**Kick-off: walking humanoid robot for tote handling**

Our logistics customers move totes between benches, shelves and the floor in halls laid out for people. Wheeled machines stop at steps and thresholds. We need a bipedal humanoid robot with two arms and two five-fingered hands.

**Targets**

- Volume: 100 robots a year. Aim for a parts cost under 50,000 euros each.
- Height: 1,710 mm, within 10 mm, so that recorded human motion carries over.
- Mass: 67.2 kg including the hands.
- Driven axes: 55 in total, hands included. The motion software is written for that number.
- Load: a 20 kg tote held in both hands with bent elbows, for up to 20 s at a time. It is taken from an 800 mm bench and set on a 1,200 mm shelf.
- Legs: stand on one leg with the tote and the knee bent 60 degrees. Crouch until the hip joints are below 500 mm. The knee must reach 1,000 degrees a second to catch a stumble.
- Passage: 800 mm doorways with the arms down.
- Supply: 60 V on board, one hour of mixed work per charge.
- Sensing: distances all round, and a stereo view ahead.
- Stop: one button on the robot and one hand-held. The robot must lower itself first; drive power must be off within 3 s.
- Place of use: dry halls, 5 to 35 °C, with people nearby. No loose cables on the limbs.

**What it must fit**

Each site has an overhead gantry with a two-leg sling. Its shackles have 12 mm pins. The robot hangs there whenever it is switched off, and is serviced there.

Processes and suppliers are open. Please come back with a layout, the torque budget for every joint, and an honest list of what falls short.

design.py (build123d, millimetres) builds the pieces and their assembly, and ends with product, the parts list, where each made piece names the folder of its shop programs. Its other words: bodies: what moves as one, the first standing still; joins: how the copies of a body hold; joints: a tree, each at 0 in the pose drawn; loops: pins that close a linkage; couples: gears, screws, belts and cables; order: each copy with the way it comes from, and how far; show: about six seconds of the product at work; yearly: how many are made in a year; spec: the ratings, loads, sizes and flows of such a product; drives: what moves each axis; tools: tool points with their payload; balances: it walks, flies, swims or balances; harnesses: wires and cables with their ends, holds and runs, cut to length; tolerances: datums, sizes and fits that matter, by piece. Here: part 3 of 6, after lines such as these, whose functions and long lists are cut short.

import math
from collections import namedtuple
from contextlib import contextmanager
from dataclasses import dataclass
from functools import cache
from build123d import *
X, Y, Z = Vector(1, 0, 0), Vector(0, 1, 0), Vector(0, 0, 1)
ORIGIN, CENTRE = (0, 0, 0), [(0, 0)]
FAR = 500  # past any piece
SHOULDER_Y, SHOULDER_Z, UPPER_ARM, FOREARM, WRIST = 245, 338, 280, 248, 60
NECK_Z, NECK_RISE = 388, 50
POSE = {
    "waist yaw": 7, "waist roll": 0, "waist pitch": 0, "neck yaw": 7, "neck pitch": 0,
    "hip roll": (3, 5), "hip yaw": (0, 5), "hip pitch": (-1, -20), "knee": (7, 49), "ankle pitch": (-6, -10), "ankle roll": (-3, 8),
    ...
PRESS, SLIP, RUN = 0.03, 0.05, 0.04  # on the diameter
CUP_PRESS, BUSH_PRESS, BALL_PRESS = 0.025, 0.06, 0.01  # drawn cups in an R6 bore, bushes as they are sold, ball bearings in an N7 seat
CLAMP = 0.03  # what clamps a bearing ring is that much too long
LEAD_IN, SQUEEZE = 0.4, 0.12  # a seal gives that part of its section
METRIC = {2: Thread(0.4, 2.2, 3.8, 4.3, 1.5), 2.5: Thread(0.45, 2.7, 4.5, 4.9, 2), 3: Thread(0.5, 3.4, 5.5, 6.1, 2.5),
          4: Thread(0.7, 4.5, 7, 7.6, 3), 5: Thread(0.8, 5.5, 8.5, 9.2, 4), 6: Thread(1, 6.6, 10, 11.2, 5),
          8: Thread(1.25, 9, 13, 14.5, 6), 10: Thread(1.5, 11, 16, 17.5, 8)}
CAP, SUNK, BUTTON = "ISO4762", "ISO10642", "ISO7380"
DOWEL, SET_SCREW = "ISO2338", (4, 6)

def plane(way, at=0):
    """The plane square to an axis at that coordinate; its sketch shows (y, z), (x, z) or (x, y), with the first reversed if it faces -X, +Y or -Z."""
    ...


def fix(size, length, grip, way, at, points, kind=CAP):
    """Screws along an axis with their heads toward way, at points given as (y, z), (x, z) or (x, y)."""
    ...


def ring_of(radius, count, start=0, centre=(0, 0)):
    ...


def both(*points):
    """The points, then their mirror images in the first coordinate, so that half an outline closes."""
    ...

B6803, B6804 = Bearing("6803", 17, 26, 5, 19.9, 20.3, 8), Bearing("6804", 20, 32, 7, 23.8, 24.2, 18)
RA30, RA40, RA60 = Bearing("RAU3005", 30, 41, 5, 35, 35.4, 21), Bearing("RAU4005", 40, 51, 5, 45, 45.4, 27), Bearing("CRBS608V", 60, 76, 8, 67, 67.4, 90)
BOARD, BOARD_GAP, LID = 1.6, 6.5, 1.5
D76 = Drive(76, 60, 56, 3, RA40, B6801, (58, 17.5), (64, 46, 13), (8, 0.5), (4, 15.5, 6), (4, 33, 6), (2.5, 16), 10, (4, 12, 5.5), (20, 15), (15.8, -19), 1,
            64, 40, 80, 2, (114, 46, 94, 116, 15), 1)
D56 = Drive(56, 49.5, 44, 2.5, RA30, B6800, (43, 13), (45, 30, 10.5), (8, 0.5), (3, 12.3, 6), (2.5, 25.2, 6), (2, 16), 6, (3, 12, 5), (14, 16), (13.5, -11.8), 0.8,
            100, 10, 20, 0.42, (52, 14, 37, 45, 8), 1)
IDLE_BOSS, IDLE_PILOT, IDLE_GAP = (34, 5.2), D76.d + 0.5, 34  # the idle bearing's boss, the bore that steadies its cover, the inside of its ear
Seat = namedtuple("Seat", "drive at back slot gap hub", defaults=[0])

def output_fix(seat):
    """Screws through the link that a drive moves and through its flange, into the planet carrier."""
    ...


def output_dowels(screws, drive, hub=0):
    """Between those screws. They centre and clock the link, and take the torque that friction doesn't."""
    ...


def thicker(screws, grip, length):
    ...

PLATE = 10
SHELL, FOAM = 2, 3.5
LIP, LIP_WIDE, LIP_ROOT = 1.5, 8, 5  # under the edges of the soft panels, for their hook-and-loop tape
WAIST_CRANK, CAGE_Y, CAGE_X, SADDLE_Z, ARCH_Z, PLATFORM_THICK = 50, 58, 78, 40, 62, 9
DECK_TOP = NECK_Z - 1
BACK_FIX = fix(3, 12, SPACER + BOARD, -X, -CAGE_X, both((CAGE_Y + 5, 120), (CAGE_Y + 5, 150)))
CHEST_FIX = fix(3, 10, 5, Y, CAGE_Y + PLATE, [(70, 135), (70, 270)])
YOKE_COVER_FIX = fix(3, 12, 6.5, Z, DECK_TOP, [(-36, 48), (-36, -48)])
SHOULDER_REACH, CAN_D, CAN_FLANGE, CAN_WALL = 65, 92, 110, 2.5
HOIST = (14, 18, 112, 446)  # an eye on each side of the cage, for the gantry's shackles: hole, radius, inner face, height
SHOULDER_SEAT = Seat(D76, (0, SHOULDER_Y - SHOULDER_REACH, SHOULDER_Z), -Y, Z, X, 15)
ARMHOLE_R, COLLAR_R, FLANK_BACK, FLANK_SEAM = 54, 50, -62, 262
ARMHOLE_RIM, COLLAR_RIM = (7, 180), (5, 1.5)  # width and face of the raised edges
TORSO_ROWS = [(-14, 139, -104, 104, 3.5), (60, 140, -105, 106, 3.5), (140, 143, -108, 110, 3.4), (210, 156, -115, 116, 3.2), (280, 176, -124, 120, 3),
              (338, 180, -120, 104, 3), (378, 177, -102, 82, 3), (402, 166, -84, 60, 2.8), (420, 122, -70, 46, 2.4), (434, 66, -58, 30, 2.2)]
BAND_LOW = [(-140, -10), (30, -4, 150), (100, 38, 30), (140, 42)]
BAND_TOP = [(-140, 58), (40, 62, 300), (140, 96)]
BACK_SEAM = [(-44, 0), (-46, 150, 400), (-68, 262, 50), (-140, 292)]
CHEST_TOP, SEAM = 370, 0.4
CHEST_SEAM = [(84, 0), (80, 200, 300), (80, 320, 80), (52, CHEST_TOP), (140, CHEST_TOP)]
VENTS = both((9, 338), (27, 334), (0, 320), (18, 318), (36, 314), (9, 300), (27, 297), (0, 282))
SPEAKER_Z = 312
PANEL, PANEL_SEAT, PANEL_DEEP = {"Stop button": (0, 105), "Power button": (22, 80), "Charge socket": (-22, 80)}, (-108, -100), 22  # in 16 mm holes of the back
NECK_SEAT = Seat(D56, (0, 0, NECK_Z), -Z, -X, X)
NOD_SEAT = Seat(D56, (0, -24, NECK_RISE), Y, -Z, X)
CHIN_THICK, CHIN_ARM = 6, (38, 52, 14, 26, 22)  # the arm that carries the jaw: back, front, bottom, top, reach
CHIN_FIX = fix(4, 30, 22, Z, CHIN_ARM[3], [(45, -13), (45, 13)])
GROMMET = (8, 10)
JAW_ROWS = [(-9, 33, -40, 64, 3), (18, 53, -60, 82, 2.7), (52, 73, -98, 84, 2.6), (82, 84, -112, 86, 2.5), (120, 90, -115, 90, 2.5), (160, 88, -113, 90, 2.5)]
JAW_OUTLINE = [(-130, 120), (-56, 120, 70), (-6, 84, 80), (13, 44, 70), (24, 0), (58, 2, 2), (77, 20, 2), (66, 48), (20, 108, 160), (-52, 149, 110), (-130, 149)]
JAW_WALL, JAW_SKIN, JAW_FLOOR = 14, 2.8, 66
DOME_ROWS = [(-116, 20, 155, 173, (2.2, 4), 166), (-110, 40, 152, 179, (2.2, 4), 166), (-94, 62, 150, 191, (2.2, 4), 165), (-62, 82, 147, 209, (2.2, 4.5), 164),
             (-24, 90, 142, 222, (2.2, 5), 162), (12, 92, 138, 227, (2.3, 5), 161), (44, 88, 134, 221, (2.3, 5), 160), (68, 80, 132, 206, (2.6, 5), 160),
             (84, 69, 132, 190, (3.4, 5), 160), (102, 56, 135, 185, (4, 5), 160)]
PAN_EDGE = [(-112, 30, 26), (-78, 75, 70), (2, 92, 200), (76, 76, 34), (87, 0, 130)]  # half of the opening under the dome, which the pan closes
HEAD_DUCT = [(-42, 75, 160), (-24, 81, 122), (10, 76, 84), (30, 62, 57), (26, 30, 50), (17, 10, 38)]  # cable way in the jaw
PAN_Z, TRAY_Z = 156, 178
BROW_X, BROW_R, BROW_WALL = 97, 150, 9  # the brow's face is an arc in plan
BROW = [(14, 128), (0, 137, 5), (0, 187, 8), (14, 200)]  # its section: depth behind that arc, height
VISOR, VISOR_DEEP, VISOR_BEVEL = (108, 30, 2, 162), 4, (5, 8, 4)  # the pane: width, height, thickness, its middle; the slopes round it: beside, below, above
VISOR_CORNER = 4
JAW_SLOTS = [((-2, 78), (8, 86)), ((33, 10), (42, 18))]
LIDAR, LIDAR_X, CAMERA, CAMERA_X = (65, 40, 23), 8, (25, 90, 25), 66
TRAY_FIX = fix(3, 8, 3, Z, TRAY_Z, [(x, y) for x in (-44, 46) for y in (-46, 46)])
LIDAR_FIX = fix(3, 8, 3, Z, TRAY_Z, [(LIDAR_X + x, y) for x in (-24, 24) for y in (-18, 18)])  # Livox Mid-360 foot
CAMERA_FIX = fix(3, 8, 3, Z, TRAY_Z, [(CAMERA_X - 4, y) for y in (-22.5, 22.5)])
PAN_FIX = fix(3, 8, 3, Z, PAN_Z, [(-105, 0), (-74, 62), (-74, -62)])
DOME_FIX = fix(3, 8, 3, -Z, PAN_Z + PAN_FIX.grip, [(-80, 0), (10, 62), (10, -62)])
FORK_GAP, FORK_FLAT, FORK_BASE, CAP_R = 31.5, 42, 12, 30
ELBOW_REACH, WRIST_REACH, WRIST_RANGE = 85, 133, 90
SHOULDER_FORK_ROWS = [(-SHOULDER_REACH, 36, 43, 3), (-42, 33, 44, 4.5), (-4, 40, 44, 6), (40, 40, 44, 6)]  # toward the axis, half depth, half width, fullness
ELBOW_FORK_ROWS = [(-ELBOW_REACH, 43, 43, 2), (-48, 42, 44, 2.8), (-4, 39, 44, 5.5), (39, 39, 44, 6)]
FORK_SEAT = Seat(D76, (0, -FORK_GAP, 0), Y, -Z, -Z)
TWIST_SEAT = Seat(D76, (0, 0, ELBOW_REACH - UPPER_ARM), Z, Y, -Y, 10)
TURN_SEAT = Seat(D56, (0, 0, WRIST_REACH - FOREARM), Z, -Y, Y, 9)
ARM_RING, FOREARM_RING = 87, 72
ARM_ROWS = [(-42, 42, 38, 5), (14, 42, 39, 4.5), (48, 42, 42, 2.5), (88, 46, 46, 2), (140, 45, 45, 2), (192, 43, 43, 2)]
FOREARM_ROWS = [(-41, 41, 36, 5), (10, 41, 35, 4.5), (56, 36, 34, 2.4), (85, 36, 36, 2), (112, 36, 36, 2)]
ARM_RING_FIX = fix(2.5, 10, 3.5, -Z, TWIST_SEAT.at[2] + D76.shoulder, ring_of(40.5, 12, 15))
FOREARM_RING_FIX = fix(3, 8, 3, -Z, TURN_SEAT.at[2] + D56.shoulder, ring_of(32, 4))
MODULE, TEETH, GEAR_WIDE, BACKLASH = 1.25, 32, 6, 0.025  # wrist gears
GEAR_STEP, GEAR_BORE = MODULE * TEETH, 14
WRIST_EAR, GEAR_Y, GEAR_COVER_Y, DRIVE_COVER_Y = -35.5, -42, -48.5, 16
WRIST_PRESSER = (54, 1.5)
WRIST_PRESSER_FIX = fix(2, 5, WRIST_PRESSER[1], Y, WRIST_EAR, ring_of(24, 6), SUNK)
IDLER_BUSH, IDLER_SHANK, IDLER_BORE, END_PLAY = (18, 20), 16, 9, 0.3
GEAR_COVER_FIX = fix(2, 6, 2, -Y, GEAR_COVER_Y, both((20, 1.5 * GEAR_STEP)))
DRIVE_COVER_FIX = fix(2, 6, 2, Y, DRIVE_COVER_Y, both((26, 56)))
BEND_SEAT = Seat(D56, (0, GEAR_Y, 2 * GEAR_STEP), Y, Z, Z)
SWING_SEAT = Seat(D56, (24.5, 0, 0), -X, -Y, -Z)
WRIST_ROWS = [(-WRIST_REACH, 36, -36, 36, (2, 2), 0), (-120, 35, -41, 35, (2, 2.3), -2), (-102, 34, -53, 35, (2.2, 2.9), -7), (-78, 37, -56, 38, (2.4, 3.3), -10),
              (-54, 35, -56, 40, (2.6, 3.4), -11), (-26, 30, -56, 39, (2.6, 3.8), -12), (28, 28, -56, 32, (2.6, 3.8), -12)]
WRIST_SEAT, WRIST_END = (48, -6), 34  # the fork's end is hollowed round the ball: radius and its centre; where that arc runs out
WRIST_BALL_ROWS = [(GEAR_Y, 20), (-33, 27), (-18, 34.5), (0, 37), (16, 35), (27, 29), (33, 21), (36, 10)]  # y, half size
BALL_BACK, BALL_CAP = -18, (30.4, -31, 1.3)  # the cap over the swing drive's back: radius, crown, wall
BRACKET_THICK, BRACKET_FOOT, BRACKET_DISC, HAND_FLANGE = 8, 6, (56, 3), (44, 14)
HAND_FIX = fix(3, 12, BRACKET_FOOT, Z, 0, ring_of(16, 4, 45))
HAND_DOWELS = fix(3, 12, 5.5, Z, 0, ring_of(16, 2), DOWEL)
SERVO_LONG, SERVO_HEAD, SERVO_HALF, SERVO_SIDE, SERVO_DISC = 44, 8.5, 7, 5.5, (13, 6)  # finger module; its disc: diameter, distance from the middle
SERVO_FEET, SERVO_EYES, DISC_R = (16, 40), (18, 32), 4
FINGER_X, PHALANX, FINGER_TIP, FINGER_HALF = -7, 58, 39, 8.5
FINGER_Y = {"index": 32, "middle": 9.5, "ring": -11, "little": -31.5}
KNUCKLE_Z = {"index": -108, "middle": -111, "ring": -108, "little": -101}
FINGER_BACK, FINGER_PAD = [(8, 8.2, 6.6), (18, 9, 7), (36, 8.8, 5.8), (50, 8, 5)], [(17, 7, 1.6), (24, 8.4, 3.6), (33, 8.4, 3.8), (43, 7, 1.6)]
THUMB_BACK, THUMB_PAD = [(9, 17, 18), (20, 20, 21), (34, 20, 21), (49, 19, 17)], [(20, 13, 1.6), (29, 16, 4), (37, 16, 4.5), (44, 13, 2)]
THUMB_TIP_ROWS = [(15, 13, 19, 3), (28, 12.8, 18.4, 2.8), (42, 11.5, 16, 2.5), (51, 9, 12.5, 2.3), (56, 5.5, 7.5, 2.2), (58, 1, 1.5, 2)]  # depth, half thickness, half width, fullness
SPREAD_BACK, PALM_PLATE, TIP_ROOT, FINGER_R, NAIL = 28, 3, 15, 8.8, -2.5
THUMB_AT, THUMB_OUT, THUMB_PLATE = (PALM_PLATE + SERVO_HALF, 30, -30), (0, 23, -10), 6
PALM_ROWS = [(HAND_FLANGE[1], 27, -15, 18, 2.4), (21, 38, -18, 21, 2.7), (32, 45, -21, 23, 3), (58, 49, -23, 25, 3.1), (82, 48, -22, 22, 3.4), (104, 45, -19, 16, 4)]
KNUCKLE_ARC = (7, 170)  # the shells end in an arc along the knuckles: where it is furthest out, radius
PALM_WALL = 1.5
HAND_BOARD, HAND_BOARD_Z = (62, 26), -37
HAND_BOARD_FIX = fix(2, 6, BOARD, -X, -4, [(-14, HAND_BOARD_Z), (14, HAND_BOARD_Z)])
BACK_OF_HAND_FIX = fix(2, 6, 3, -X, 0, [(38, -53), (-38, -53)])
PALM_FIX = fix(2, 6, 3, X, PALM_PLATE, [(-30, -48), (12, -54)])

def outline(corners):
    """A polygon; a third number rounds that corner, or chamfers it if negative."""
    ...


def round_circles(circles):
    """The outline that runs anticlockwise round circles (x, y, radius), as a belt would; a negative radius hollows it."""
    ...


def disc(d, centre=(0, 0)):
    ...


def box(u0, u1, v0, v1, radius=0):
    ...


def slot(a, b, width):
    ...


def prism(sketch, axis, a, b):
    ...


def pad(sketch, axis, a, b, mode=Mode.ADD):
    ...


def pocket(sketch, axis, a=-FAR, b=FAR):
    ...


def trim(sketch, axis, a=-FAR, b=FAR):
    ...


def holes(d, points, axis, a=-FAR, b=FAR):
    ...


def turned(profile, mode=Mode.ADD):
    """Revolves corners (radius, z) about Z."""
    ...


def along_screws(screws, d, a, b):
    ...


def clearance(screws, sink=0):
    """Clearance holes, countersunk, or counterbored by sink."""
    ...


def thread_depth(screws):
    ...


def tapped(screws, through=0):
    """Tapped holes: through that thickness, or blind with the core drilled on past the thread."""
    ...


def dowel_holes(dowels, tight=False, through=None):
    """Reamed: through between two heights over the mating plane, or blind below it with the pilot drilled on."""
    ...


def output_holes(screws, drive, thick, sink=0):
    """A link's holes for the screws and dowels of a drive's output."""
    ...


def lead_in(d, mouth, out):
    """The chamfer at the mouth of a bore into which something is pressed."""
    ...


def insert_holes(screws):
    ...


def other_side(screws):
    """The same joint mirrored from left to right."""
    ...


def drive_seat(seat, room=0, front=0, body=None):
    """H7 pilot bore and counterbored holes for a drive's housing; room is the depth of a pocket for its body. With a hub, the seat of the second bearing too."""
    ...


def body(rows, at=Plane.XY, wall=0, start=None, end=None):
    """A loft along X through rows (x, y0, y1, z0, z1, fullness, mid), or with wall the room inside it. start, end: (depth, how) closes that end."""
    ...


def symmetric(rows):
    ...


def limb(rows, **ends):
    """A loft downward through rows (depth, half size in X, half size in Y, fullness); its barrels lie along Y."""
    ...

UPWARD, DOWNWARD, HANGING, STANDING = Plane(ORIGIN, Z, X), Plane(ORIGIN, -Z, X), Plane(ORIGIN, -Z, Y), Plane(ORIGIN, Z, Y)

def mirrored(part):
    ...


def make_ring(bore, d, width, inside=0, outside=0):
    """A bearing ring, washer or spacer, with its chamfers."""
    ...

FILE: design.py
def panel_part(head):
    """For a 16 mm panel hole; the panel's face is at z = 0."""
    with BuildPart() as part:
        turned([(0, -PANEL_DEEP), (8, -PANEL_DEEP), (8, 0), *head])
    return part.part


def make_stop_button():
    return panel_part([(10, 0), (10, 3), (7, 3), (7, 5), (13, 5), (13, 11, 4), (0, 11)])


def make_power_button():
    return panel_part([(9, 0), (9, 1.5, -0.5), (6, 1.5), (6, 1), (0, 1)])


def make_charge_socket():
    return panel_part([(9.5, 0), (9.5, 2, -0.5), (6, 2), (6, -6), (0, -6)])


def make_speaker():
    with BuildPart() as speaker:
        turned([(0, -14), (11, -14), (11, -7), (18, -2), (20, -2), (20, 0), (17, 0), (6, -3), (0, -2)])
    return speaker.part


# Torso covers


@cache
def torso_body(wall=0):
    return body(symmetric(TORSO_ROWS), UPWARD, wall)


def armhole_rim(side):
    """A raised edge, with a slope outside."""
    (width, face), run = ARMHOLE_RIM, 22
    return Solid.make_cone(ARMHOLE_R + width, ARMHOLE_R + width + run / 3, run, Plane((0, side * face, SHOULDER_Z), z_dir=-side * Y))


@cache
def torso_skin(wall):
    with BuildPart() as skin:
        add(torso_body())
        add(torso_body(wall), mode=Mode.SUBTRACT)
        holes(2 * ARMHOLE_R, [(0, SHOULDER_Z)], Y)
    return skin.part


def under_band(gap=0):
    return Pos(0, -gap) * outline([*BAND_TOP, (140, -FAR), (-140, -FAR)])


def chest_region():
    return outline([*CHEST_SEAM, (140, 0)])


def back_region():
    return outline([*BACK_SEAM, (-140, 0)])


def cage_tabs(screws):
    """Tabs from the chest's inside to both sides of the cage."""
    face = CAGE_Y + PLATE
    for u, z in screws.points:
        for side in (1, -1):
            pad(round_circles([(-u, z, 7), (140, z, 16)]), Y, side * face, side * (face + screws.grip))


def lipped_cover(region, way, top):
    """The front (1) or back (-1) of the skin, with a lip under the band and, up to top, under the flanks."""
    own = region - under_band()
    strip = prism((Pos(-way * LIP_WIDE, -LIP_WIDE) * own - Pos(way * LIP_ROOT, LIP_ROOT) * own) & box(-FAR, FAR, 0, top), Y, -FAR, FAR)
    with BuildPart() as cover:
        add(torso_body() & prism(own, Y, -FAR, FAR))
        add(torso_body(FOAM) & strip)
        add(torso_body(SHELL) - strip, mode=Mode.SUBTRACT)
        add(torso_body(FOAM + LIP), mode=Mode.SUBTRACT)
    return cover.part


@cache
def make_left_waist_band():
    """A rubber skirt, which the hips push aside when the torso leans."""
    with BuildPart() as band:
        add(torso_skin(FOAM))
        trim(under_band(), Y, SEAM / 2, FAR)  # in halves, which come off sideways
        pocket(outline([*BAND_LOW, (140, -FAR), (-140, -FAR)]), Y)
    return band.part


def make_right_waist_band():
    return mirrored(make_left_waist_band())


def make_chest_cover():
    with BuildPart() as chest:
        cage_tabs(CHEST_FIX)
        pad(disc(42, (0, SPEAKER_Z)), X, 102, 140)  # the speaker's seat
        holes(35, [(0, SPEAKER_Z)], X)
        add(torso_body(SHELL / 2), mode=Mode.INTERSECT)
        add(lipped_cover(chest_region(), 1, 290))
        add([prism(outline([(y, z - 6.5, 0.6), (y + 3.5, z, 0.6), (y, z + 6.5, 0.6), (y - 3.5, z, 0.6)]), X, 90, 140) for y, z in VENTS], mode=Mode.SUBTRACT)
        for screws in (CHEST_FIX, other_side(CHEST_FIX)):
            clearance(screws)
            add(along_screws(screws, 12, screws.grip, 120), mode=Mode.SUBTRACT)  # the driver's way past the lip
    return chest.part

def make_back_cover():
    with BuildPart() as back:
        add(along_screws(BACK_FIX, 11, 0, 60))
        add(torso_body(SHELL / 2), mode=Mode.INTERSECT)
        add(lipped_cover(back_region(), -1, 230))
        for point in PANEL.values():
            pad(disc(26, point), X, *PANEL_SEAT)
        holes(16.3, PANEL.values(), X)
        add([prism(slot((-36, z), (36, z), 4), X, -140, -90) for z in range(200, 261, 12)], mode=Mode.SUBTRACT)  # air outlet
        clearance(BACK_FIX, 60)
    return back.part


def make_shoulder_cover():
    with BuildPart() as cover:
        add(along_screws(YOKE_COVER_FIX, 11, 0, 60))
        add(torso_body(SHELL / 2), mode=Mode.INTERSECT)
        add(torso_body() + [armhole_rim(1), armhole_rim(-1)] - (torso_body(SHELL) & prism(disc(FAR), Z, -FAR, TORSO_ROWS[-2][0] + 3)))
        pad(slot((0, 0), (16, 0), 2 * (COLLAR_R + COLLAR_RIM[0])) & box(-FAR, 20, -FAR, FAR), Z, TORSO_ROWS[-2][0] + 3, TORSO_ROWS[-1][0] + COLLAR_RIM[1])
        holes(2 * ARMHOLE_R, [(0, SHOULDER_Z)], Y)
        for region in (back_region(), under_band(), flank_region()):
            pocket(Pos(0, SEAM) * region, Y)
        pocket(slot((0, 0), (16, 0), 2 * COLLAR_R), Z, DECK_TOP + 3, FAR)
        for side in (1, -1):
            pocket(box(-HOIST[1] - 2, HOIST[1] + 2, side * (HOIST[2] - 3), side * (HOIST[2] + PLATE + 3), 4), Z)  # for the hoist eyes
        clearance(YOKE_COVER_FIX, 60)
    return cover.part


def flank_region():
    return outline([(FLANK_BACK - 22, 0), (140, 0), (140, CHEST_TOP), (0, CHEST_TOP), (0, SHOULDER_Z), (FLANK_BACK, SHOULDER_Z), (FLANK_BACK - 22, 270)])


@cache
def make_left_flank_panel():
    with BuildPart() as flank:
        add(torso_body() + armhole_rim(1))
        add(torso_body(FOAM), mode=Mode.SUBTRACT)
        add(prism(box(-FAR, FAR, FLANK_SEAM - 0.6, FLANK_SEAM + 0.6), Y, 0, FAR) - torso_body(0.8), mode=Mode.SUBTRACT)
        holes(2 * ARMHOLE_R, [(0, SHOULDER_Z)], Y)
        trim(flank_region(), Y, 0, FAR)
        for region in (chest_region(), back_region(), under_band()):
            pocket(region, Y)
    return flank.part


def make_right_flank_panel():
    return mirrored(make_left_flank_panel())


# Neck and head


def neck_fix():
    return output_fix(NECK_SEAT._replace(at=ORIGIN))


def make_neck_post():
    face = NOD_SEAT.at[1] + 1
    with BuildPart() as post:
        pad(outline([(-24, face), (20, face), (20, 20, 18), (-24, 20, 18)]), Z, 0, neck_fix().grip)
        pad(round_circles([(-38, 2, 2), (18, 2, 2), (0, NECK_RISE, 31), (-30, 40, 12)]), Y, face, NOD_SEAT.at[1] + D56.shoulder)
        drive_seat(NOD_SEAT)
        holes(GROMMET[1], CENTRE, Z, 0, PLATE)
        holes(6.5, [(-27, 25)], Y, face, 0)  # for a cable tie
        output_holes(neck_fix(), D56, neck_fix().grip)
    return post.part


def chin_fix():
    return thicker(output_fix(NOD_SEAT._replace(at=(0, NOD_SEAT.at[1], 0))), 2.5, 10)


def make_chin_bracket():
    """A disc on the nod drive, with an arm across the front of the neck."""
    face, (back, front, low, top, reach) = NOD_SEAT.at[1], CHIN_ARM
    with BuildPart() as bracket:
        pad(round_circles([(0, 0, 34), (front - 2, low + 2, 2), (front - 2, top - 2, 2), (14, 34, 11)]), Y, face - CHIN_THICK, face)
        pad(box(back, front, low, top, 2), Y, face, reach)
        output_holes(chin_fix(), D56, CHIN_THICK, CHIN_THICK)
        tapped(CHIN_FIX, top - low)
    return bracket.part


def duct(points):
    for a, b in zip(map(Vector, points), map(Vector, points[1:])):
        add(Solid.make_cylinder(2.6, (b - a).length, Plane(a, z_dir=b - a)), mode=Mode.SUBTRACT)
        add(Solid.make_sphere(3, Plane(b, z_dir=b - a)), mode=Mode.SUBTRACT)


def jaw_hollow(rows):
    """The room between the jaw's two skins. The middle of the chin stays solid round its screws."""
    floor = JAW_FLOOR - JAW_SKIN
    inside = body(rows, UPWARD, JAW_SKIN) & prism(Face(outline(JAW_OUTLINE).outer_wire().offset_2d(-JAW_SKIN)), Y, -FAR, FAR)
    return inside - face_opening(rows, JAW_WALL - JAW_SKIN, floor) - prism(box(-30, FAR, -34, 34), Z, -FAR, FAR) - dome_body(-0.4 - JAW_SKIN)


def face_opening(rows, wall, floor):
    return body(rows, UPWARD, wall) & prism(outline([(-FAR, floor), (20, floor), (100, floor - 30), (100, FAR), (-FAR, FAR)]), Y, -FAR, FAR)


def make_jaw_frame():
    """A hollow ring from the faceted chin up to the back of the head, round the open face. It slides onto the chin bracket from the front."""
    rows, face, (_, front, low, top, reach) = symmetric(JAW_ROWS), NOD_SEAT.at[1], CHIN_ARM
    mouth, bend = map(Vector, HEAD_DUCT[:2])
    with BuildPart() as jaw:
        add(body(rows, UPWARD))
        trim(outline(JAW_OUTLINE), Y)
        add(face_opening(rows, JAW_WALL, JAW_FLOOR), mode=Mode.SUBTRACT)
        add(jaw_hollow(rows), mode=Mode.SUBTRACT)
        pocket(outline([(-FAR, -FAR), (35, -FAR), (35, 43, 28), (-FAR, 43)]), Y, face, 30)  # room for the neck
        pocket(round_circles([(-20, -6, 52), (front - 1.5, low + 1.5, 2), (front - 1.5, top - 1.5, 2), (14, 34, 12)]), Y, face - CHIN_THICK - 0.5, face)
        pocket(box(0, front + 0.2, low - 0.3, top), Y, face, reach + 0.3)
        holes(8, [(28, 20)], Y, -38, 38)  # lets the powder out
        clearance(CHIN_FIX, 60)
        add(along_screws(PAN_FIX, 10, -14, 0))
        add(Solid.make_cylinder(4.5, 30, Plane(mouth, z_dir=bend - mouth)))
        insert_holes(PAN_FIX)
        duct(HEAD_DUCT)
        add([prism(slot(a, b, 2), Y, -FAR, FAR) - body(rows, UPWARD, 1.5) for a, b in JAW_SLOTS], mode=Mode.SUBTRACT)
        add(dome_body(-0.4) - along_screws(PAN_FIX, 10, -16, 0), mode=Mode.SUBTRACT)
    return jaw.part


@cache
def dome_body(wall=0):
    back, front = DOME_ROWS[0][0], DOME_ROWS[-1][0]
    return body([(x + wall * (back + front - 2 * x) / (front - back), wall - half, half - wall, low + wall, top - wall, *rest) for x, half, low, top, *rest in DOME_ROWS])


def pan_outline(play=0):
    edge = outline([*PAN_EDGE, *[(x, -y, r) for x, y, r in PAN_EDGE[-2::-1]]][::-1])
    return Face(edge.outer_wire().offset_2d(-play)) if play else edge


def make_head_pan():
    """Lies in the underside of the dome."""
    with BuildPart() as pan:
        add(dome_body())
        trim(pan_outline(0.3), Z, 0, PAN_Z + PAN_FIX.grip)
        add(dome_body(SHELL) & prism(box(-64, FAR, 0, FAR), Y, -FAR, FAR), mode=Mode.SUBTRACT)
        add([post & dome_body(SHELL / 2) for post in along_screws(TRAY_FIX, 9, -60, 0) + along_screws(DOME_FIX, 10, 0, 40)[1:]])
        pocket(box(LIDAR_X - 33.5, LIDAR_X + 33.5, -33.5, 33.5, 8), Z)
        add(along_screws(PAN_FIX, 10.6, -16, 0), mode=Mode.SUBTRACT)
        duct(HEAD_DUCT[:2])
        insert_holes(TRAY_FIX)
        clearance(PAN_FIX)
        clearance(DOME_FIX, 40)
    return pan.part


def round_brow(corners):
    """Revolves corners (depth behind the brow's face, z) about the middle of its arc."""
    section = Plane((BROW_X - BROW_R, 0, 0), -X, Y) * outline([(BROW_R - depth, *rest) for depth, *rest in corners])
    return Solid.revolve(section, 360, Axis((BROW_X - BROW_R, 0, 0), Z))


def behind_brow(depth):
    return round_brow([(BROW_R, 0), (depth, 0), (depth, FAR), (BROW_R, FAR)])


def visor_outline(grow=0):
    wide, high, _, z = VISOR
    return box(-wide / 2 - grow, wide / 2 + grow, z - high / 2 - grow, z + high / 2 + grow, VISOR_CORNER + grow)


def make_head_dome():
    """One shell down to its lower edge. Its snout ends in the brow, whose slopes lead in to the pane."""
    (wide, high, thick, z), (beside, below, above) = VISOR, VISOR_BEVEL
    low, top = z - high / 2 - 1, z + high / 2 + 1
    window = lambda sketch, depth: prism(sketch, X, 0, FAR) - behind_brow(depth)
    with BuildPart() as dome:
        add(dome_body())
        add(round_brow([(-40, BROW[0][1]), *BROW, (-40, BROW[-1][1])]) & prism(box(CAMERA_X, FAR, -FAR, FAR), Z, 0, FAR), mode=Mode.SUBTRACT)
        room = (dome_body(SHELL) & behind_brow(BROW_WALL)) + prism(pan_outline(), Z, 0, PAN_Z + PAN_FIX.grip + 0.3)
        add(room - along_screws(DOME_FIX, 9, -90, 0), mode=Mode.SUBTRACT)
        slopes = round_brow([(-1, low - below), (VISOR_DEEP, low), (VISOR_DEEP, top), (-1, top + above)])
        add(slopes & prism(box(-wide / 2 - beside, wide / 2 + beside, low - below, top + above, 10), X, 0, FAR), mode=Mode.SUBTRACT)
        add(window(visor_outline(0.3), VISOR_DEEP + thick), mode=Mode.SUBTRACT)
        add(window(visor_outline(-2.5), BROW_WALL + 1), mode=Mode.SUBTRACT)
        insert_holes(DOME_FIX)
    return dome.part


def visor_bend():
    """Inside radius of the pane, and the angle that it spans."""
    outside = BROW_R - VISOR_DEEP
    return outside - VISOR[2], 2 * math.degrees(math.asin(VISOR[0] / 2 / outside))


def make_visor():
    """Bent hot to the brow's arc; drawn from the middle of its outer face, with its hollow side up."""
    (_, high, thick, _), (r, angle) = VISOR, visor_bend()
    axis = Axis((0, 0, r + thick), Y)
    with BuildPart() as visor:
        revolve((plane(X) * box(-high / 2, high / 2, 0, thick)).rotate(axis, -angle / 2), axis, angle)
        fillet(visor.edges().filter_by(lambda edge: abs(edge.length - thick) < 1e-6), VISOR_CORNER)
    return visor.part


def make_sensor_tray():
    with BuildPart() as tray:
        pad(outline([(-51, -53, 8), (52, -53, 8), (CAMERA_X + 3, -30, 6), (CAMERA_X + 3, 30, 6), (52, 53, 8), (-51, 53, 8)]), Z, 0, TRAY_FIX.grip)
        holes(METRIC[3].hole, TRAY_FIX.points + LIDAR_FIX.points + CAMERA_FIX.points, Z)
        holes(30, [(LIDAR_X, 0)], Z)
    return tray.part


def make_lidar():
    side, high, r = LIDAR
    with BuildPart() as lidar:
        pad(box(LIDAR_X - side / 2, LIDAR_X + side / 2, -side / 2, side / 2, 8), Z, TRAY_Z - high, TRAY_Z)
        with Locations((LIDAR_X, 0, TRAY_Z - high - 3)):
            Sphere(r)
        tapped(LIDAR_FIX, thread_depth(LIDAR_FIX))
    return lidar.part


def make_camera():
    deep, wide, high = CAMERA
    with BuildPart() as camera:
        pad(box(-wide / 2, wide / 2, TRAY_Z - high, TRAY_Z, 10), X, CAMERA_X - deep / 2, CAMERA_X + deep / 2)
        holes(11, both((30, TRAY_Z - high / 2)), X, CAMERA_X + deep / 2 - 1, FAR)
        tapped(CAMERA_FIX, thread_depth(CAMERA_FIX))
    return camera.part


# Arm. Shoulder and elbow are drawn alike: the axis along Y, the drive's output toward -Y


def fork_fix(reach):
    hub = (SHOULDER_SEAT if reach == SHOULDER_REACH else TWIST_SEAT).hub
    return thicker(output_fix(Seat(D76, (0, 0, reach), Z, X, -Y)), FORK_BASE, 20 + hub)


def fork_features(reach):
    """One ear on the drive's flange, with the cable's channel in it and a slot by which the drive's lead goes in; the other with the idle pin."""
    trim(box(-FAR, FAR, -FORK_FLAT, FORK_FLAT), Z)
    screws = output_fix(FORK_SEAT)
    pocket(round_circles([(0, 0, CAP_R - 4), (0, reach - 12, 7)]), Y, -FAR, -FORK_GAP - screws.grip)
    output_holes(screws, D76, screws.grip)
    pocket(slot((0, 0), (0, -FAR), 6.5), Y, -FAR, 0)
    holes(12.5, CENTRE, Y, -FAR, 0)
    pocket(slot((0, 1), (0, 6 - FORK_FLAT), 8), Z, reach - 9, FAR)
    output_holes(fork_fix(reach), D76, FORK_BASE)
    holes(B6803.bore - PRESS, CENTRE, Y, 0, FAR)
    holes(B6803.bore + 4, CENTRE, Y, FORK_FLAT - 1.2, FAR)


def make_shoulder_fork():
    with BuildPart() as fork:
        add(limb(SHOULDER_FORK_ROWS, end=(SHOULDER_FORK_ROWS[-1][0], "drum")))
        pocket(box(-FORK_GAP, IDLE_GAP, -FAR, SHOULDER_REACH - FORK_BASE, 7), X)
        fork_features(SHOULDER_REACH)
    return fork.part


def make_elbow_fork():
    """Closed behind, open in front where the forearm folds in."""
    with BuildPart() as fork:
        add(limb(ELBOW_FORK_ROWS, end=(ELBOW_FORK_ROWS[-1][0], "drum")))
        pocket(box(-FORK_GAP, IDLE_GAP, -FAR, 37, 10), X)
        pocket(box(-FORK_GAP, IDLE_GAP, -FAR, ELBOW_REACH - FORK_BASE, 10), X, -28, FAR)
        pocket(box(-FORK_GAP, IDLE_GAP, -FAR, ELBOW_REACH - 2, 10), X, 30, FAR)
        fork_features(ELBOW_REACH)
    return fork.part


def fork_cap(reach):
    with BuildPart() as cap:
        pad(round_circles([(0, 0, CAP_R), (reach - 11, 0, 9.5)]), Z, 0, 2.5)
        chamfer(cap.edges().group_by(Axis.Z)[-1], 1.5)
    return cap.part


def make_shoulder_cap():
    return fork_cap(SHOULDER_REACH)


def make_elbow_cap():
    return fork_cap(ELBOW_REACH)


def make_idle_pin():
    """Pressed through the fork's ear up to its head, into the bearing in the drive's cover; a puller's M4 screw draws it out."""
    r, ear = B6803.bore / 2, FORK_FLAT - 1.2 - IDLE_GAP
    length = ear + IDLE_GAP + FORK_GAP - D76.length - IDLE_BOSS[1] + B6803.width - 0.2
    with BuildPart() as pin:
        turned([(0, -length), (r, -length, -LEAD_IN), (r, 0), (r + 1.8, 0), (r + 1.8, 1, -0.3), (0, 1)])
        holes(4, CENTRE, Z)
    return pin.part


def barrel_features(clear):
    """Flats between the fork's ears, and the drive's pocket."""
    for side in (1, -1):
        pocket(clear, Y, side * (FORK_GAP - 1), side * FAR)
    drive_seat(FORK_SEAT, room=D76.length, body=IDLE_PILOT)


def make_upper_arm():
    end = ARM_RING_FIX.plane.origin.Z
    with BuildPart() as arm:
        add(limb(ARM_ROWS, start=(-ARM_ROWS[0][0], "drum")))
        pocket(box(-FAR, FAR, -FAR, end), Y)
        barrel_features(box(-FAR, FAR, -43, FAR))
        holes(D76.d + 0.6, CENTRE, Z, end, end + 120)
        holes(50, both((11, 4.5)), Z, end, -10)
        tapped(ARM_RING_FIX)
    return arm.part


def make_forearm():
    end = FOREARM_RING_FIX.plane.origin.Z
    with BuildPart() as arm:
        add(limb(FOREARM_ROWS, start=(-FOREARM_ROWS[0][0], "drum")))
        pocket(box(-FAR, FAR, -FAR, end), Y)
        barrel_features(disc(140))
        holes(D56.d + 0.6, CENTRE, Z, end, -44)
        holes(46, [(0, 3)], Z, end, -25)
        tapped(FOREARM_RING_FIX)
    return arm.part


def twist_ring(seat, d, screws):
    """The black ring that holds a twist drive and a second bearing for its hub; its spigot lies in the end of the limb. Along Z from the fork."""
    drive, spigot, end = seat.drive, (seat.drive.d + 0.6 - SLIP) / 2, seat.hub + seat.drive.shoulder
    with BuildPart() as ring:
        turned([(0, 1), (d / 2, 1, -0.3), (d / 2, drive.shoulder, -0.3), (spigot, drive.shoulder), (spigot, end, -LEAD_IN), (0, end)])
        drive_seat(seat._replace(at=ORIGIN))
        clearance(screws._replace(plane=plane(-Z, drive.shoulder)), drive.shoulder)
    return ring.part


def make_arm_ring():
    return twist_ring(TWIST_SEAT, ARM_RING, ARM_RING_FIX)


def make_forearm_ring():
    return twist_ring(TURN_SEAT, FOREARM_RING, FOREARM_RING_FIX)


# Wrist


@cache
def wrist_body(wall=0):
    return body(symmetric(WRIST_ROWS), HANGING, wall, end=(WRIST_ROWS[-1][0], "drum"))


def wrist_fix():
    return thicker(output_fix(TURN_SEAT._replace(at=(0, 0, WRIST_REACH))), 8.5, 16 + TURN_SEAT.hub)


def drive_cover_room():
    return prism(box(DRIVE_COVER_Y, FAR, 0, WRIST_REACH - wrist_fix().grip), X, -FAR, FAR)


def ball_room():
    """What the fork leaves free for ball and hand, seen from the front."""
    r, z = WRIST_SEAT
    ear, side = WRIST_PRESSER[0] / 2 + 3.5, math.sqrt(r ** 2 - (WRIST_END - z) ** 2)
    with BuildSketch(mode=Mode.PRIVATE) as room:
        with BuildLine():
            ThreePointArc((WRIST_EAR, ear), (0, z + r), (side, WRIST_END))
            Polyline((side, WRIST_END), (FAR, WRIST_END), (FAR, -FAR), (WRIST_EAR, -FAR), (WRIST_EAR, ear))
        make_face()
        fillet(room.vertices().sort_by_distance((WRIST_EAR, ear, 0))[0], 5.5)
    return room.face()


def make_wrist_fork():
    """Holds the bend drive; its one ear carries the wrist ball and is the case of the three gears."""
    floor, z, r = GEAR_Y + 0.5, BEND_SEAT.at[2], MODULE * (TEETH / 2 + 1) + 1
    half = [(0, 0, r), (22, z / 4, -6.5), (0, z / 2, r), (22, 0.75 * z, -6.5), (0, z, r)]
    with BuildPart() as fork:
        add(wrist_body())
        pocket(ball_room(), X)
        pocket(box(-FAR, FAR, -FAR, FAR), Y, -FAR, GEAR_COVER_Y)
        add(drive_cover_room(), mode=Mode.SUBTRACT)
        pocket(round_circles(half + [(-x, *rest) for x, *rest in half[3:0:-1]]), Y, -FAR, floor)
        pad(disc(IDLER_BUSH[1] + 1, (0, GEAR_STEP)), Y, GEAR_Y + END_PLAY / 2, floor)
        drive_seat(BEND_SEAT, room=D56.length + PLATE, front=10)
        pocket(box(-22, 22, 20, WRIST_REACH - wrist_fix().grip, 6.5), Y, -16, FAR)  # the way to the screws in its base
        holes(IDLER_SHANK - 2, [(0, GEAR_STEP)], Y, WRIST_EAR, 0)  # cable way
        holes(RA30.d - 3, CENTRE, Y)
        holes(RA30.d, CENTRE, Y, WRIST_EAR - RA30.width + CLAMP, 0)
        lead_in(RA30.d, Y * WRIST_EAR, Y)
        tapped(WRIST_PRESSER_FIX)
        holes(IDLER_SHANK - PRESS, [(0, GEAR_STEP)], Y, -FAR, WRIST_EAR)
        holes(9, CENTRE, Z, z, FAR)
        output_holes(wrist_fix(), D56, wrist_fix().grip)
        tapped(GEAR_COVER_FIX)
        tapped(DRIVE_COVER_FIX)
    return fork.part


def make_wrist_presser():
    """Clamps the outer ring of the wrist's bearing."""
    d, thick = WRIST_PRESSER
    with BuildPart() as presser:
        pad(disc(d) - disc(RA30.d - 4), Z, 0, thick)
        clearance(WRIST_PRESSER_FIX._replace(plane=Plane.XY))
    return presser.part


def make_wrist_spacer():
    """The ball's gear clamps the inner ring over it."""
    return make_ring(RA30.bore + SLIP, RA30.inner - 1, WRIST_EAR - RA30.width - GEAR_Y + CLAMP)


def make_wrist_gear_cover():
    with BuildPart() as cover:
        add(wrist_body())
        trim(box(-FAR, FAR, -FAR, FAR), Y, -FAR, GEAR_COVER_Y)
        add(wrist_body(1.2) & prism(slot((0, 0), (0, BEND_SEAT.at[2]), 34) - [disc(7, point) for point in GEAR_COVER_FIX.points], Y, -FAR, 0), mode=Mode.SUBTRACT)
        extrude(plane(-Y, GEAR_COVER_Y + 1) * round_circles([(0, 0, WRIST_ROWS[-1][0]), (0, WRIST_REACH, 70)]), 12, taper=45, mode=Mode.INTERSECT)  # lets the hand swing by
        clearance(GEAR_COVER_FIX, PLATE)
    return cover.part


def make_wrist_drive_cover():
    with BuildPart() as cover:
        add(wrist_body())
        add(drive_cover_room(), mode=Mode.INTERSECT)
        pocket(ball_room(), X)
        add(wrist_body(SHELL) & (prism(box(0, FAR, 42, 120), X, -FAR, FAR) - along_screws(DRIVE_COVER_FIX, 9, -20, 40)), mode=Mode.SUBTRACT)
        clearance(DRIVE_COVER_FIX, 20)
    return cover.part


def gear_fix():
    return thicker(output_fix(Seat(D56, ORIGIN, -Z, X, X)), GEAR_WIDE, 12)._replace(kind=SUNK)


def gear_blank(idler=False):
    with BuildPart() as blank:
        pad(disc(MODULE * (TEETH + 2)), Z, 0, GEAR_WIDE)
        holes(IDLER_BUSH[1] if idler else GEAR_BORE, CENTRE, Z)
        if not idler:
            output_holes(gear_fix(), D56, GEAR_WIDE)
    return blank.part


def make_wrist_gear(idler=False):
    """20 degree involute teeth; a tooth lies on +X."""
    pitch = MODULE * TEETH / 2
    base, tip, root = pitch * math.cos(math.radians(20)), pitch + 1.1 * MODULE, pitch - 1.25 * MODULE
    involute = lambda r: math.tan(math.acos(base / r)) - math.acos(base / r)
    half = lambda r: (math.pi * MODULE / 2 - BACKLASH) / (2 * pitch) + involute(pitch) - involute(max(r, base))
    flank = lambda r, side: (r * math.cos(half(r)), side * r * math.sin(half(r)))
    with BuildPart() as gear:
        with BuildSketch(mode=Mode.PRIVATE) as tooth:
            with BuildLine():
                for side in (1, -1):
                    ThreePointArc(flank(base, side), flank(pitch, side), flank(tip, side))
                Line(flank(tip, 1), flank(tip, -1))
                Polyline(flank(base, 1), flank(root - 1, 1), flank(root - 1, -1), flank(base, -1))
            make_face()
        with BuildSketch():
            Circle(root)
            with PolarLocations(0, TEETH):
                add(tooth.sketch)
        extrude(amount=GEAR_WIDE)
        add(gear_blank(idler), mode=Mode.INTERSECT)
    return gear.part


def make_wrist_idler():
    return make_wrist_gear(idler=True)


def make_idler_pin():
    """Hollow, with a bell mouth: it stands still, so the cable to the ball passes through it."""
    r, shank, bore, journal = IDLER_BUSH[0] / 2, IDLER_SHANK / 2, IDLER_BORE / 2, GEAR_WIDE + END_PLAY
    with BuildPart() as pin:
        turned([(bore, -12.5, -1), (shank, -12.5, -LEAD_IN), (shank, -journal), (r, -journal, -0.3), (r, 0), (r + 1.5, 0), (r + 1.5, 1, -0.3), (bore + 3, 1), (bore, -3.5)])
    return pin.part


def ball_gear_fix():
    return gear_fix()._replace(plane=Plane((0, GEAR_Y, 0), Z, -Y), length=10)


def ball_gear_dowels():
    return output_dowels(ball_gear_fix(), D56)._replace(grip=GEAR_WIDE)


def make_wrist_ball():
    """Holds the swing drive; its hub runs in the fork's ear."""
    face = SWING_SEAT.at[0]
    with BuildPart() as ball:
        add(body([(y, -half, half, -half, half, 2.3) for y, half in WRIST_BALL_ROWS], Plane(ORIGIN, Y, Z)))
        trim(box(BALL_BACK, face - 1, -FAR, FAR), Y)
        pocket(disc(FAR) - disc(RA30.bore + 4), Y, -FAR, WRIST_EAR + WRIST_PRESSER[1] + 0.7)
        pocket(disc(FAR) - disc(RA30.bore - BALL_PRESS), Y, -FAR, WRIST_EAR)
        drive_seat(SWING_SEAT, room=D56.length)
        pocket(disc(7, (-29, 0)), X, -FAR, 4)  # cable way
        holes(12.5, CENTRE, Y, -FAR, -20)
        tapped(ball_gear_fix())
        dowel_holes(ball_gear_dowels(), tight=True)
    return ball.part


def make_wrist_cap():
    """Completes the ball over the back of the swing drive; along Z from the ball's flat."""
    (r, crown, wall), back = BALL_CAP, BALL_BACK + D56.length - SWING_SEAT.at[0]
    with BuildPart() as cap:
        turned([(r - 2, 0), (r, 0), (r, back + 2, 4), (14, BALL_BACK - crown, 50), (0, BALL_BACK - crown), (0, BALL_BACK - crown - wall), (14, BALL_BACK - crown - wall, 50),
                (r - 5, back + 0.6), (r - 5, back), (r - 2, back)])
        pocket(box(20, FAR, -7, 7), Z, 0, back + 0.6)  # cable way, toward the ear
    return cap.part


def make_hand_bracket():
    """Its disc covers the screws of the swing drive."""
    face, top, (d, thick) = SWING_SEAT.at[0], BRACKET_FOOT - WRIST, BRACKET_DISC
    with BuildPart() as bracket:
        pad(round_circles([(0, 0, 20), (-24, -27, -12), (-11, -1 - WRIST, 1), (11, -1 - WRIST, 1), (24, -27, -12)]), X, face, face + BRACKET_THICK)
        pad(round_circles([(0, 0, d / 2), (-20, -30, -8), (-11, -40, 1), (11, -40, 1), (20, -30, -8)]), X, face, face + thick)
        pocket(disc(FAR), Z, -FAR, -WRIST)
        pad(round_circles([(0, 0, HAND_FLANGE[0] / 2), (face - 0.3, -11, 1), (face - 0.3, 11, 1)]), Z, -WRIST, top)
        output_holes(output_fix(SWING_SEAT), D56, BRACKET_THICK, BRACKET_THICK)
        pocket(slot((0, 0), (0, -42), 6.5), X)  # cable way
        holes(12.5, CENTRE, Z, -WRIST, top)
        clearance(HAND_FIX._replace(plane=plane(Z, -WRIST)))
        dowel_holes(HAND_DOWELS._replace(plane=plane(Z, -WRIST)), through=(0, BRACKET_FOOT))
    return bracket.part


# Hand. A finger module is drawn with its axis along Y, its body up Z and its feet toward +X


def servo_feet(grip, length=6):
    return fix(2, length, grip, X, SERVO_HALF, [(0, z) for z in SERVO_FEET], SUNK)


def servo_eyes(side):
    return fix(2, 14, 2 * SERVO_SIDE, Y * side, -side * SERVO_SIDE, [(0, z) for z in SERVO_EYES])


def disc_fix(side):
    return fix(2, 6, FINGER_HALF - SERVO_DISC[1], Y * side, side * SERVO_DISC[1], ring_of(DISC_R, 2, 90), SUNK)


def moved(screws, place):
    return screws._replace(plane=Plane(place * screws.plane.location))


def make_finger_module():
    with BuildPart() as case:
        pad(disc(2 * SERVO_HEAD), Y, -SERVO_SIDE, SERVO_SIDE)
        pad(box(-SERVO_HALF, SERVO_HALF, 0, SERVO_LONG), Y, -SERVO_SIDE, SERVO_SIDE)
        holes(SERVO_DISC[0] + 0.1, CENTRE, Y)
        clearance(servo_eyes(1))
        tapped(servo_feet(2), 5)
    return case.part


def make_finger_module_output():
    d, half = SERVO_DISC
    with BuildPart() as output:
        pad(disc(d), Y, -half, half)
        holes(2, ring_of(DISC_R, 4), Y)
        holes(3.2, CENTRE, Y)
    return output.part


def make_finger_link():
    """A channel: its fork lies on the root module's discs, its floor carries the tip module."""
    floor, half = SERVO_HALF + 2, SERVO_DISC[1]
    with BuildPart() as link:
        pad(outline([(7, 7, 7), (-7, 7, 7), (-7, 9 - PHALANX), (2, 9 - PHALANX), (floor, 12.5 - PHALANX), (floor, -14.5), (7, -11)]), Y, -FINGER_HALF, FINGER_HALF)
        pocket(box(-half, half, -FAR, FAR), X, -FAR, SERVO_HALF)
        pocket(box(-half, half, -14.5, FAR, 2.5), X)
        clearance(disc_fix(1))
        clearance(disc_fix(-1))
        clearance(moved(servo_feet(2), Pos(0, 0, -PHALANX)))
    return link.part


def crowned(rows, base, way, fullness=2.5):
    """The half of a loft that rises from the face at x = base, along the finger."""
    return body([(depth, -base - high, high - base, -half, half, fullness) for depth, half, high in rows], HANGING) & prism(disc(FAR), X, base + way * 0.5, way * FAR)


def make_finger_cover():
    """Arched over the tip module's lead."""
    with BuildPart() as cover:
        add(crowned(FINGER_BACK, 0.5 - SERVO_HALF, -1))
        pocket(box(-10.3, 0, -5, 5, 2.4), Z, 11 - PHALANX, 0)
    return cover.part


def make_finger_pad():
    with BuildPart() as belly:
        add(crowned(FINGER_PAD, SERVO_HALF + 1.5, 1))
    return belly.part


def tang(play=0):
    return prism(box(-1.5 - play, 1.5 + play, -4 - play, 4 + play), Z, -28 - play, -TIP_ROOT + play)


def make_tip_link():
    half = SERVO_DISC[1]
    with BuildPart() as link:
        pad(outline([(7, 7, 7), (-7, 7, 7), (-7, -TIP_ROOT), (7, -TIP_ROOT)]), Y, -FINGER_HALF, FINGER_HALF)
        pocket(box(-half, half, -11.5, FAR, 2.5), X)
        add(tang())
        pocket(slot((0, 0), (-9, 0), 3.2), Y)  # for the sensor's lead to the module's hollow output
        clearance(disc_fix(1))
        clearance(disc_fix(-1))
    return link.part


def finger_tip(x0, x1):
    with BuildPart() as tip:
        turned([(0, -TIP_ROOT), (FINGER_R, -TIP_ROOT, -0.8), (FINGER_R, 14 - FINGER_TIP, 30), (0.72 * FINGER_R, -FINGER_TIP, 0.8 * FINGER_R), (0, -FINGER_TIP)])
        trim(box(x0, x1, -FAR, FAR), Z)
        add(tang(0.05), mode=Mode.SUBTRACT)
    return tip.part

def thumb_middle():
    """How far the middle of the thumb lies beside its tip module."""
    return SERVO_SIDE + THUMB_PLATE / 2


def thumb_tip(x0, x1):
    """As broad as the thumb, with a socket for the tang of either hand."""
    with BuildPart() as tip:
        add(limb(THUMB_TIP_ROWS))
        trim(box(x0, x1, -FAR, FAR), Z)
        add([Pos(0, side * thumb_middle()) * tang(0.05) for side in (1, -1)], mode=Mode.SUBTRACT)
    return tip.part


def make_tactile_tip():
    return finger_tip(NAIL, FAR)


def make_nail_cover():
    return finger_tip(-FAR, NAIL)


def make_thumb_tactile_tip():
    return thumb_tip(NAIL, FAR)


def make_thumb_nail_cover():
    return thumb_tip(-FAR, NAIL)


def finger_root(finger):
    return Pos(FINGER_X, FINGER_Y[finger], KNUCKLE_Z[finger])


def spread_module():
    """Lies across the palm, under the index finger's root module."""
    return Plane((PALM_PLATE + SERVO_SIDE, FINGER_Y["index"], KNUCKLE_Z["index"] + SPREAD_BACK), Z, -Y)


def swing_module():
    return Plane(THUMB_AT, -X, -Y)


def carrier_fix():
    return fix(2, 6, 2.5, -X, SERVO_HALF + 2.5, ring_of(DISC_R, 2, 90, (0, SPREAD_BACK)), SUNK)


def make_index_carrier():
    with BuildPart() as carrier:
        pad(box(-5.5, 5.5, SERVO_FEET[0] - 3.5, SERVO_FEET[1] + 3.5, 3), X, SERVO_HALF, SERVO_HALF + 2.5)
        clearance(servo_feet(2.5))
        clearance(carrier_fix())
    return carrier.part


def knuckle_fixes():
    """On the swing module's lower disc, and on the root module's disc toward the back of the hand."""
    half, (_, y, z) = SERVO_DISC[1], THUMB_OUT
    return fix(2, 6, 2.5, -Z, -half, ring_of(DISC_R, 2, 90), SUNK), fix(2, 6, 2.5, -X, -half, ring_of(DISC_R, 2, 0, (y, z)), SUNK)


@cache
def make_left_thumb_knuckle():
    half, (_, y, z) = SERVO_DISC[1], THUMB_OUT
    with BuildPart() as knuckle:
        pad(outline([(-FINGER_HALF, -7, 7), (7, -7, 7), (7, 13, 3), (-FINGER_HALF, 13)]), Z, -FINGER_HALF, -half)
        pad(outline([(y + 7, z - 7, 7), (y + 7, z + 7, 7), (17, z + 7), (13, -half, 3), (0, -half), (0, -FINGER_HALF), (5.5, -FINGER_HALF, 3), (16, z - 7)]), X, -FINGER_HALF, -half)
        for screws in knuckle_fixes():
            clearance(screws)
    return knuckle.part


def make_right_thumb_knuckle():
    return mirrored(make_left_thumb_knuckle())


def thumb_modules():
    """Root and tip module, head to tail on the two faces of the thumb's plate."""
    return Plane(ORIGIN, X, -Z), Plane((0, -2 * SERVO_SIDE - THUMB_PLATE, -PHALANX), X, Z)


def make_thumb_plate():
    with BuildPart() as plate:
        pad(box(-SERVO_HALF - 2, SERVO_HALF + 2, 14 - PHALANX, -14, 2), Y, -THUMB_PLATE / 2, THUMB_PLATE / 2)
        holes(2, [(0, -z) for z in SERVO_EYES] + [(0, z - PHALANX) for z in SERVO_EYES], Y)
    return plate.part


def make_thumb_cover():
    """Over the back and both sides of the thumb's modules; the lead of the root module turns back under its crown."""
    half = THUMB_PLATE / 2 + 2 * SERVO_SIDE + 2.5
    with BuildPart() as cover:
        add(crowned(THUMB_BACK, 4.5, -1, 3.2))
        pocket(outline([(FAR, -half), (FAR, half), (-SERVO_HALF - 0.6, half, 3), (-13, 8, 8), (-13, -8, 8), (-SERVO_HALF - 0.6, -half, 3)]), Z, 12 - PHALANX, 0)
        pocket(box(-SERVO_HALF - 2, FAR, -half, half, 5), Z)
        for side in (1, -1):
            pad(box(-13.5, -SERVO_HALF, -40, -18), Y, side * 7, side * 10)  # a rib on each module
    return cover.part


def make_thumb_pad():
    with BuildPart() as belly:
        add(crowned(THUMB_PAD, SERVO_HALF + 1.5, 1))
    return belly.part


def palm_screws():
    """The frame's holes: for three root modules and the swing module, and the tapped ones under the spread module."""
    feet = [moved(servo_feet(PALM_PLATE), finger_root(finger)) for finger in ("middle", "ring", "little")]
    return [*feet, moved(servo_feet(PALM_PLATE), swing_module().location)], moved(servo_eyes(-1), spread_module().location)


@cache
def make_left_palm_frame():
    d, thick = HAND_FLANGE
    feet, eyes = palm_screws()
    little, ring, middle = (KNUCKLE_Z[finger] + 13 for finger in ("little", "ring", "middle"))
    knuckles = [(-38, little, 2), (-21.5, little, 4), (-15.5, ring, 2), (-1.5, ring, 4), (4.5, middle, 2), (19, middle, 2)]
    with BuildPart() as frame:
        pad(disc(d), Z, -thick, 0)
        pad(outline([(-21.5, 2 - thick), (-21.5, -thick), (-18, -thick, 3.2), (-18, -22, 3.2), (-34, -26, 4), (-42, -50, 4), *knuckles, (19, -60, 4), (42, -60, 3),
                     (42, -49, 3), (26, -49, 4), (26, -43, 2), (18, -43, 3.5), (18, -thick, 3.2), (21.5, -thick), (21.5, 2 - thick)]), X, 0, PALM_PLATE)
        add(along_screws(HAND_BOARD_FIX, 5.5, -4, 0))
        holes(9, [(-6, 0)], Z, -thick, 0)  # cable way
        tapped(HAND_FIX)
        dowel_holes(HAND_DOWELS, tight=True)
        for screws in feet:
            clearance(screws)
        for screws in (eyes, BACK_OF_HAND_FIX, PALM_FIX):
            tapped(screws, PALM_PLATE)
        tapped(HAND_BOARD_FIX, 4 + PALM_PLATE)
    return frame.part


def make_right_palm_frame():
    return mirrored(make_left_palm_frame())


def make_hand_board():
    with BuildPart() as board:
        with BuildSketch():
            RectangleRounded(*HAND_BOARD, 2)
        extrude(amount=BOARD)
        holes(2.2, [(u, z - HAND_BOARD_Z) for u, z in HAND_BOARD_FIX.points], Z)
    return board.part


def palm_shell(screws, x0, x1, edge):
    (top, half, *neck), *rest = PALM_ROWS
    add(body(symmetric(PALM_ROWS), DOWNWARD))
    add(body(symmetric([(top, half - 2, *neck), *rest]), DOWNWARD, PALM_WALL) - along_screws(screws, 7, 0, 40), mode=Mode.SUBTRACT)  # thicker at the shoulders
    trim(box(x0, x1, -FAR, FAR), Y)
    trim(disc(2 * KNUCKLE_ARC[1], (KNUCKLE_ARC[0], KNUCKLE_ARC[1] + edge)), X)
    pocket(box(17, FAR, -50, 0, 5), X, -2, FAR)  # the thumb's root
    clearance(screws, 40)


@cache
def make_left_back_shell():
    with BuildPart() as shell:
        palm_shell(BACK_OF_HAND_FIX, -FAR, 0, KNUCKLE_Z["middle"] + 8)
        pocket(box(40, FAR, -FAR, KNUCKLE_Z["index"] + 19, 5), X)  # room for the spread index finger
    return shell.part


def make_right_back_shell():
    return mirrored(make_left_back_shell())


@cache
def make_left_palm_shell():
    with BuildPart() as shell:
        palm_shell(PALM_FIX, 0.2, FAR, KNUCKLE_Z["middle"] + 16)
        pocket(outline([(0, KNUCKLE_Z["little"] + 11), (30, KNUCKLE_Z["little"] + 26), (30, -FAR), (0, -FAR)]), Y)  # room for the closed fingers
        pocket(outline([(-FAR, -FAR), (-6, -FAR), (-6, -90), (-22, -75, 12), (-FAR, -75)]), X, 12, FAR)  # and for the little one, which starts higher
    return shell.part


def make_right_palm_shell():
    return mirrored(make_left_palm_shell())


# The robot is put together below, step by step; each step notes where its copies lie, what they move with and what holds them

PLACES, BODIES, JOINTS, JOINS, LOOPS, COUPLES, MOTORS, TOOLS, SCREWS = {}, {}, {}, [], [], [], [], [], {}
STEPS, LINKS, DRIVERS, CARRIERS, SENSORS = [[]], {}, {}, {}, {}


@dataclass
class Link:
    """A body and a frame on it. On the right side (-1) all that is given for the left is mirrored."""
    name: str
    frame: Location
    side: int = 1

    def own(self, v):
        v = Vector(v)
        return Vector(v.X, self.side * v.Y, v.Z)

    def at(self, point):
        return [round(c, 4) for c in (self.frame * Pos(self.own(point))).position]

    def way(self, v):
        return [round(c, 7) for c in (self.frame * Pos(self.own(v).normalized())).position - self.frame.position]

    def sub(self, place):
        place = place if isinstance(place, Plane) else Plane(place)
        return Link(self.name, self.frame * Plane(self.own(place.origin), self.own(place.x_dir), self.own(place.z_dir)).location, self.side)

    def turned(self, axis):
        """For a piece that serves on the right when it is turned half round."""
        return self if self.side > 0 else Link(self.name, self.frame * Location(ORIGIN, axis, 180))

    @property
    def unmirrored(self):
        return Link(self.name, self.frame)

    @property
    def word(self):
        return "Left" if self.side > 0 else "Right"


def hinge(joint, parent, child, offset, axis, limits=None, angle=None):
    """The link that a joint moves. Limits and POSE count from standing straight."""
    prefix = ""
    if angle is None:
        angle = POSE[joint]
        if isinstance(angle, tuple):
            prefix, angle = parent.word.lower() + " ", angle[parent.side < 0]
    link = LINKS[prefix + child] = Link(prefix + child, parent.sub(Location(offset, axis, angle)).frame, parent.side)
    JOINTS[prefix + joint] = {"name": prefix + joint, "type": "hinge", "on": parent.name, "moves": link.name, "at": link.at(ORIGIN), "axis": link.way(axis * parent.side)}
    if limits:
        JOINTS[prefix + joint]["range"] = [end - angle for end in limits]
    return link


def copy(piece, link):
    PLACES.setdefault(piece, []).append(link.frame)
    BODIES.setdefault(link.name, []).append(f"{piece}-{len(PLACES[piece])}")
    return BODIES[link.name][-1]


def step(copies, link, way, travel):
    STEPS[-1].append({"put": copies, "from": link.way(way), "travel": travel} if STEPS[-1] else {"put": copies})


def brought(link, *moves):
    """The last step's way, from its place outward, where it has a corner."""
    STEPS[-1][-1] = {"put": STEPS[-1][-1]["put"], "path": [[move.length * c for c in link.way(move)] for move in moves]}


def put(piece, link, way=Z, travel=30, **joins):
    """One copy, which comes from way; joins name what it is pressed, glued or soldered to."""
    name = copy(piece, link)
    step([name], link, way, travel)
    JOINS.extend([name, other, kind] for kind, others in joins.items() for other in ([others] if isinstance(others, str) else others))
    return name


@contextmanager
def group(name, link, way, travel):
    """What is put inside is built aside first."""
    STEPS.append([])
    yield
    steps = STEPS.pop()
    STEPS[0].append({"group": name, "steps": steps})
    step(["@" + name], link, way, travel)


def screw_name(kind, size, length):
    return f"{ {CAP: 'Cap', SUNK: 'Countersunk', BUTTON: 'Button'}[kind]} screw M{size}x{length}"


def screw(link, screws, travel=None):
    name = screw_name(screws.kind, screws.size, screws.length)
    SCREWS[name] = {"bought": f"{screws.kind} M{screws.size}x{screws.length}", "finish": "blackened steel"}
    face = link.sub(screws.plane)
    step([copy(name, face.sub(Pos(*p, screws.grip))) for p in screws.points], face, Z, travel or screws.length + 1)


def dowel(link, dowels, tight_in):
    name = f"Dowel {dowels.size}x{dowels.length}"
    SCREWS[name] = {"bought": f"{DOWEL} {dowels.size}x{dowels.length}"}
    face = link.sub(dowels.plane)
    names = [copy(name, face.sub(Pos(*p, dowels.grip - dowels.length))) for p in dowels.points]
    step(names, face, Z, dowels.length + 1)
    JOINS.extend([name, tight_in, "press"] for name in names)


def set_screw(link, pin, out, pin_d):
    """Its tip bears on a pin."""
    put("Set screw M{}x{}".format(*SET_SCREW), link.sub(Plane(Vector(pin) + out * (pin_d / 2 + SET_SCREW[1]), z_dir=out)), Z, 14)


def under_screws(piece, link, screws, **joins):
    """An insert or a spacer at each screw."""
    face = link.sub(screws.plane)
    names = [copy(piece, face.sub(Pos(*p))) for p in screws.points]
    step(names, face, Z, 8)
    JOINS.extend([name, other, kind] for name in names for kind, other in joins.items())


def bearing(kind, outer, inner, way, travel=15, seat=None):
    """Both rings in one step; returns the inner one."""
    rings = [copy(f"Bearing {kind.name} outer ring", outer), copy(f"Bearing {kind.name} inner ring", Link(inner.name, outer.frame))]
    step(rings, outer, way, travel)
    if seat:
        JOINS.append([rings[0], seat, "press"])
    return rings[1]


def pin_output(joint):
    """Three diamond pins, each free toward the axis: they centre and clock the link, however the pitch of its holes scatters."""
    (link, pins, carrier), (d, _, shank) = CARRIERS[joint], DRIVERS[joint][2].dowel
    name, face = f"Diamond pin {d}x{pins.length}", link.sub(pins.plane)
    SCREWS[name] = {"bought": f"diamond locating pin {d} x {pins.length}, hardened", "material": "alloy steel 42CrMo4", "finish": "steel",
                    "grams": round(d * d * (shank + 2 * pins.length) / 490, 1)}
    names = [copy(name, face.sub(Pos(x, y, pins.grip - pins.length) * Rot(0, 0, math.degrees(math.atan2(y, x))))) for x, y in pins.points]
    step(names, face, Z, pins.length + 1)
    JOINS.extend([name, carrier, "glue"] for name in names)  # retaining compound: a press would load the output bearing


def shut(joint, piece=None):
    _, case, drive = DRIVERS[joint]
    cover = put(piece or f"Drive cover {drive.d}", case, Z, 20)
    screw(case, drive.lid)
    return cover
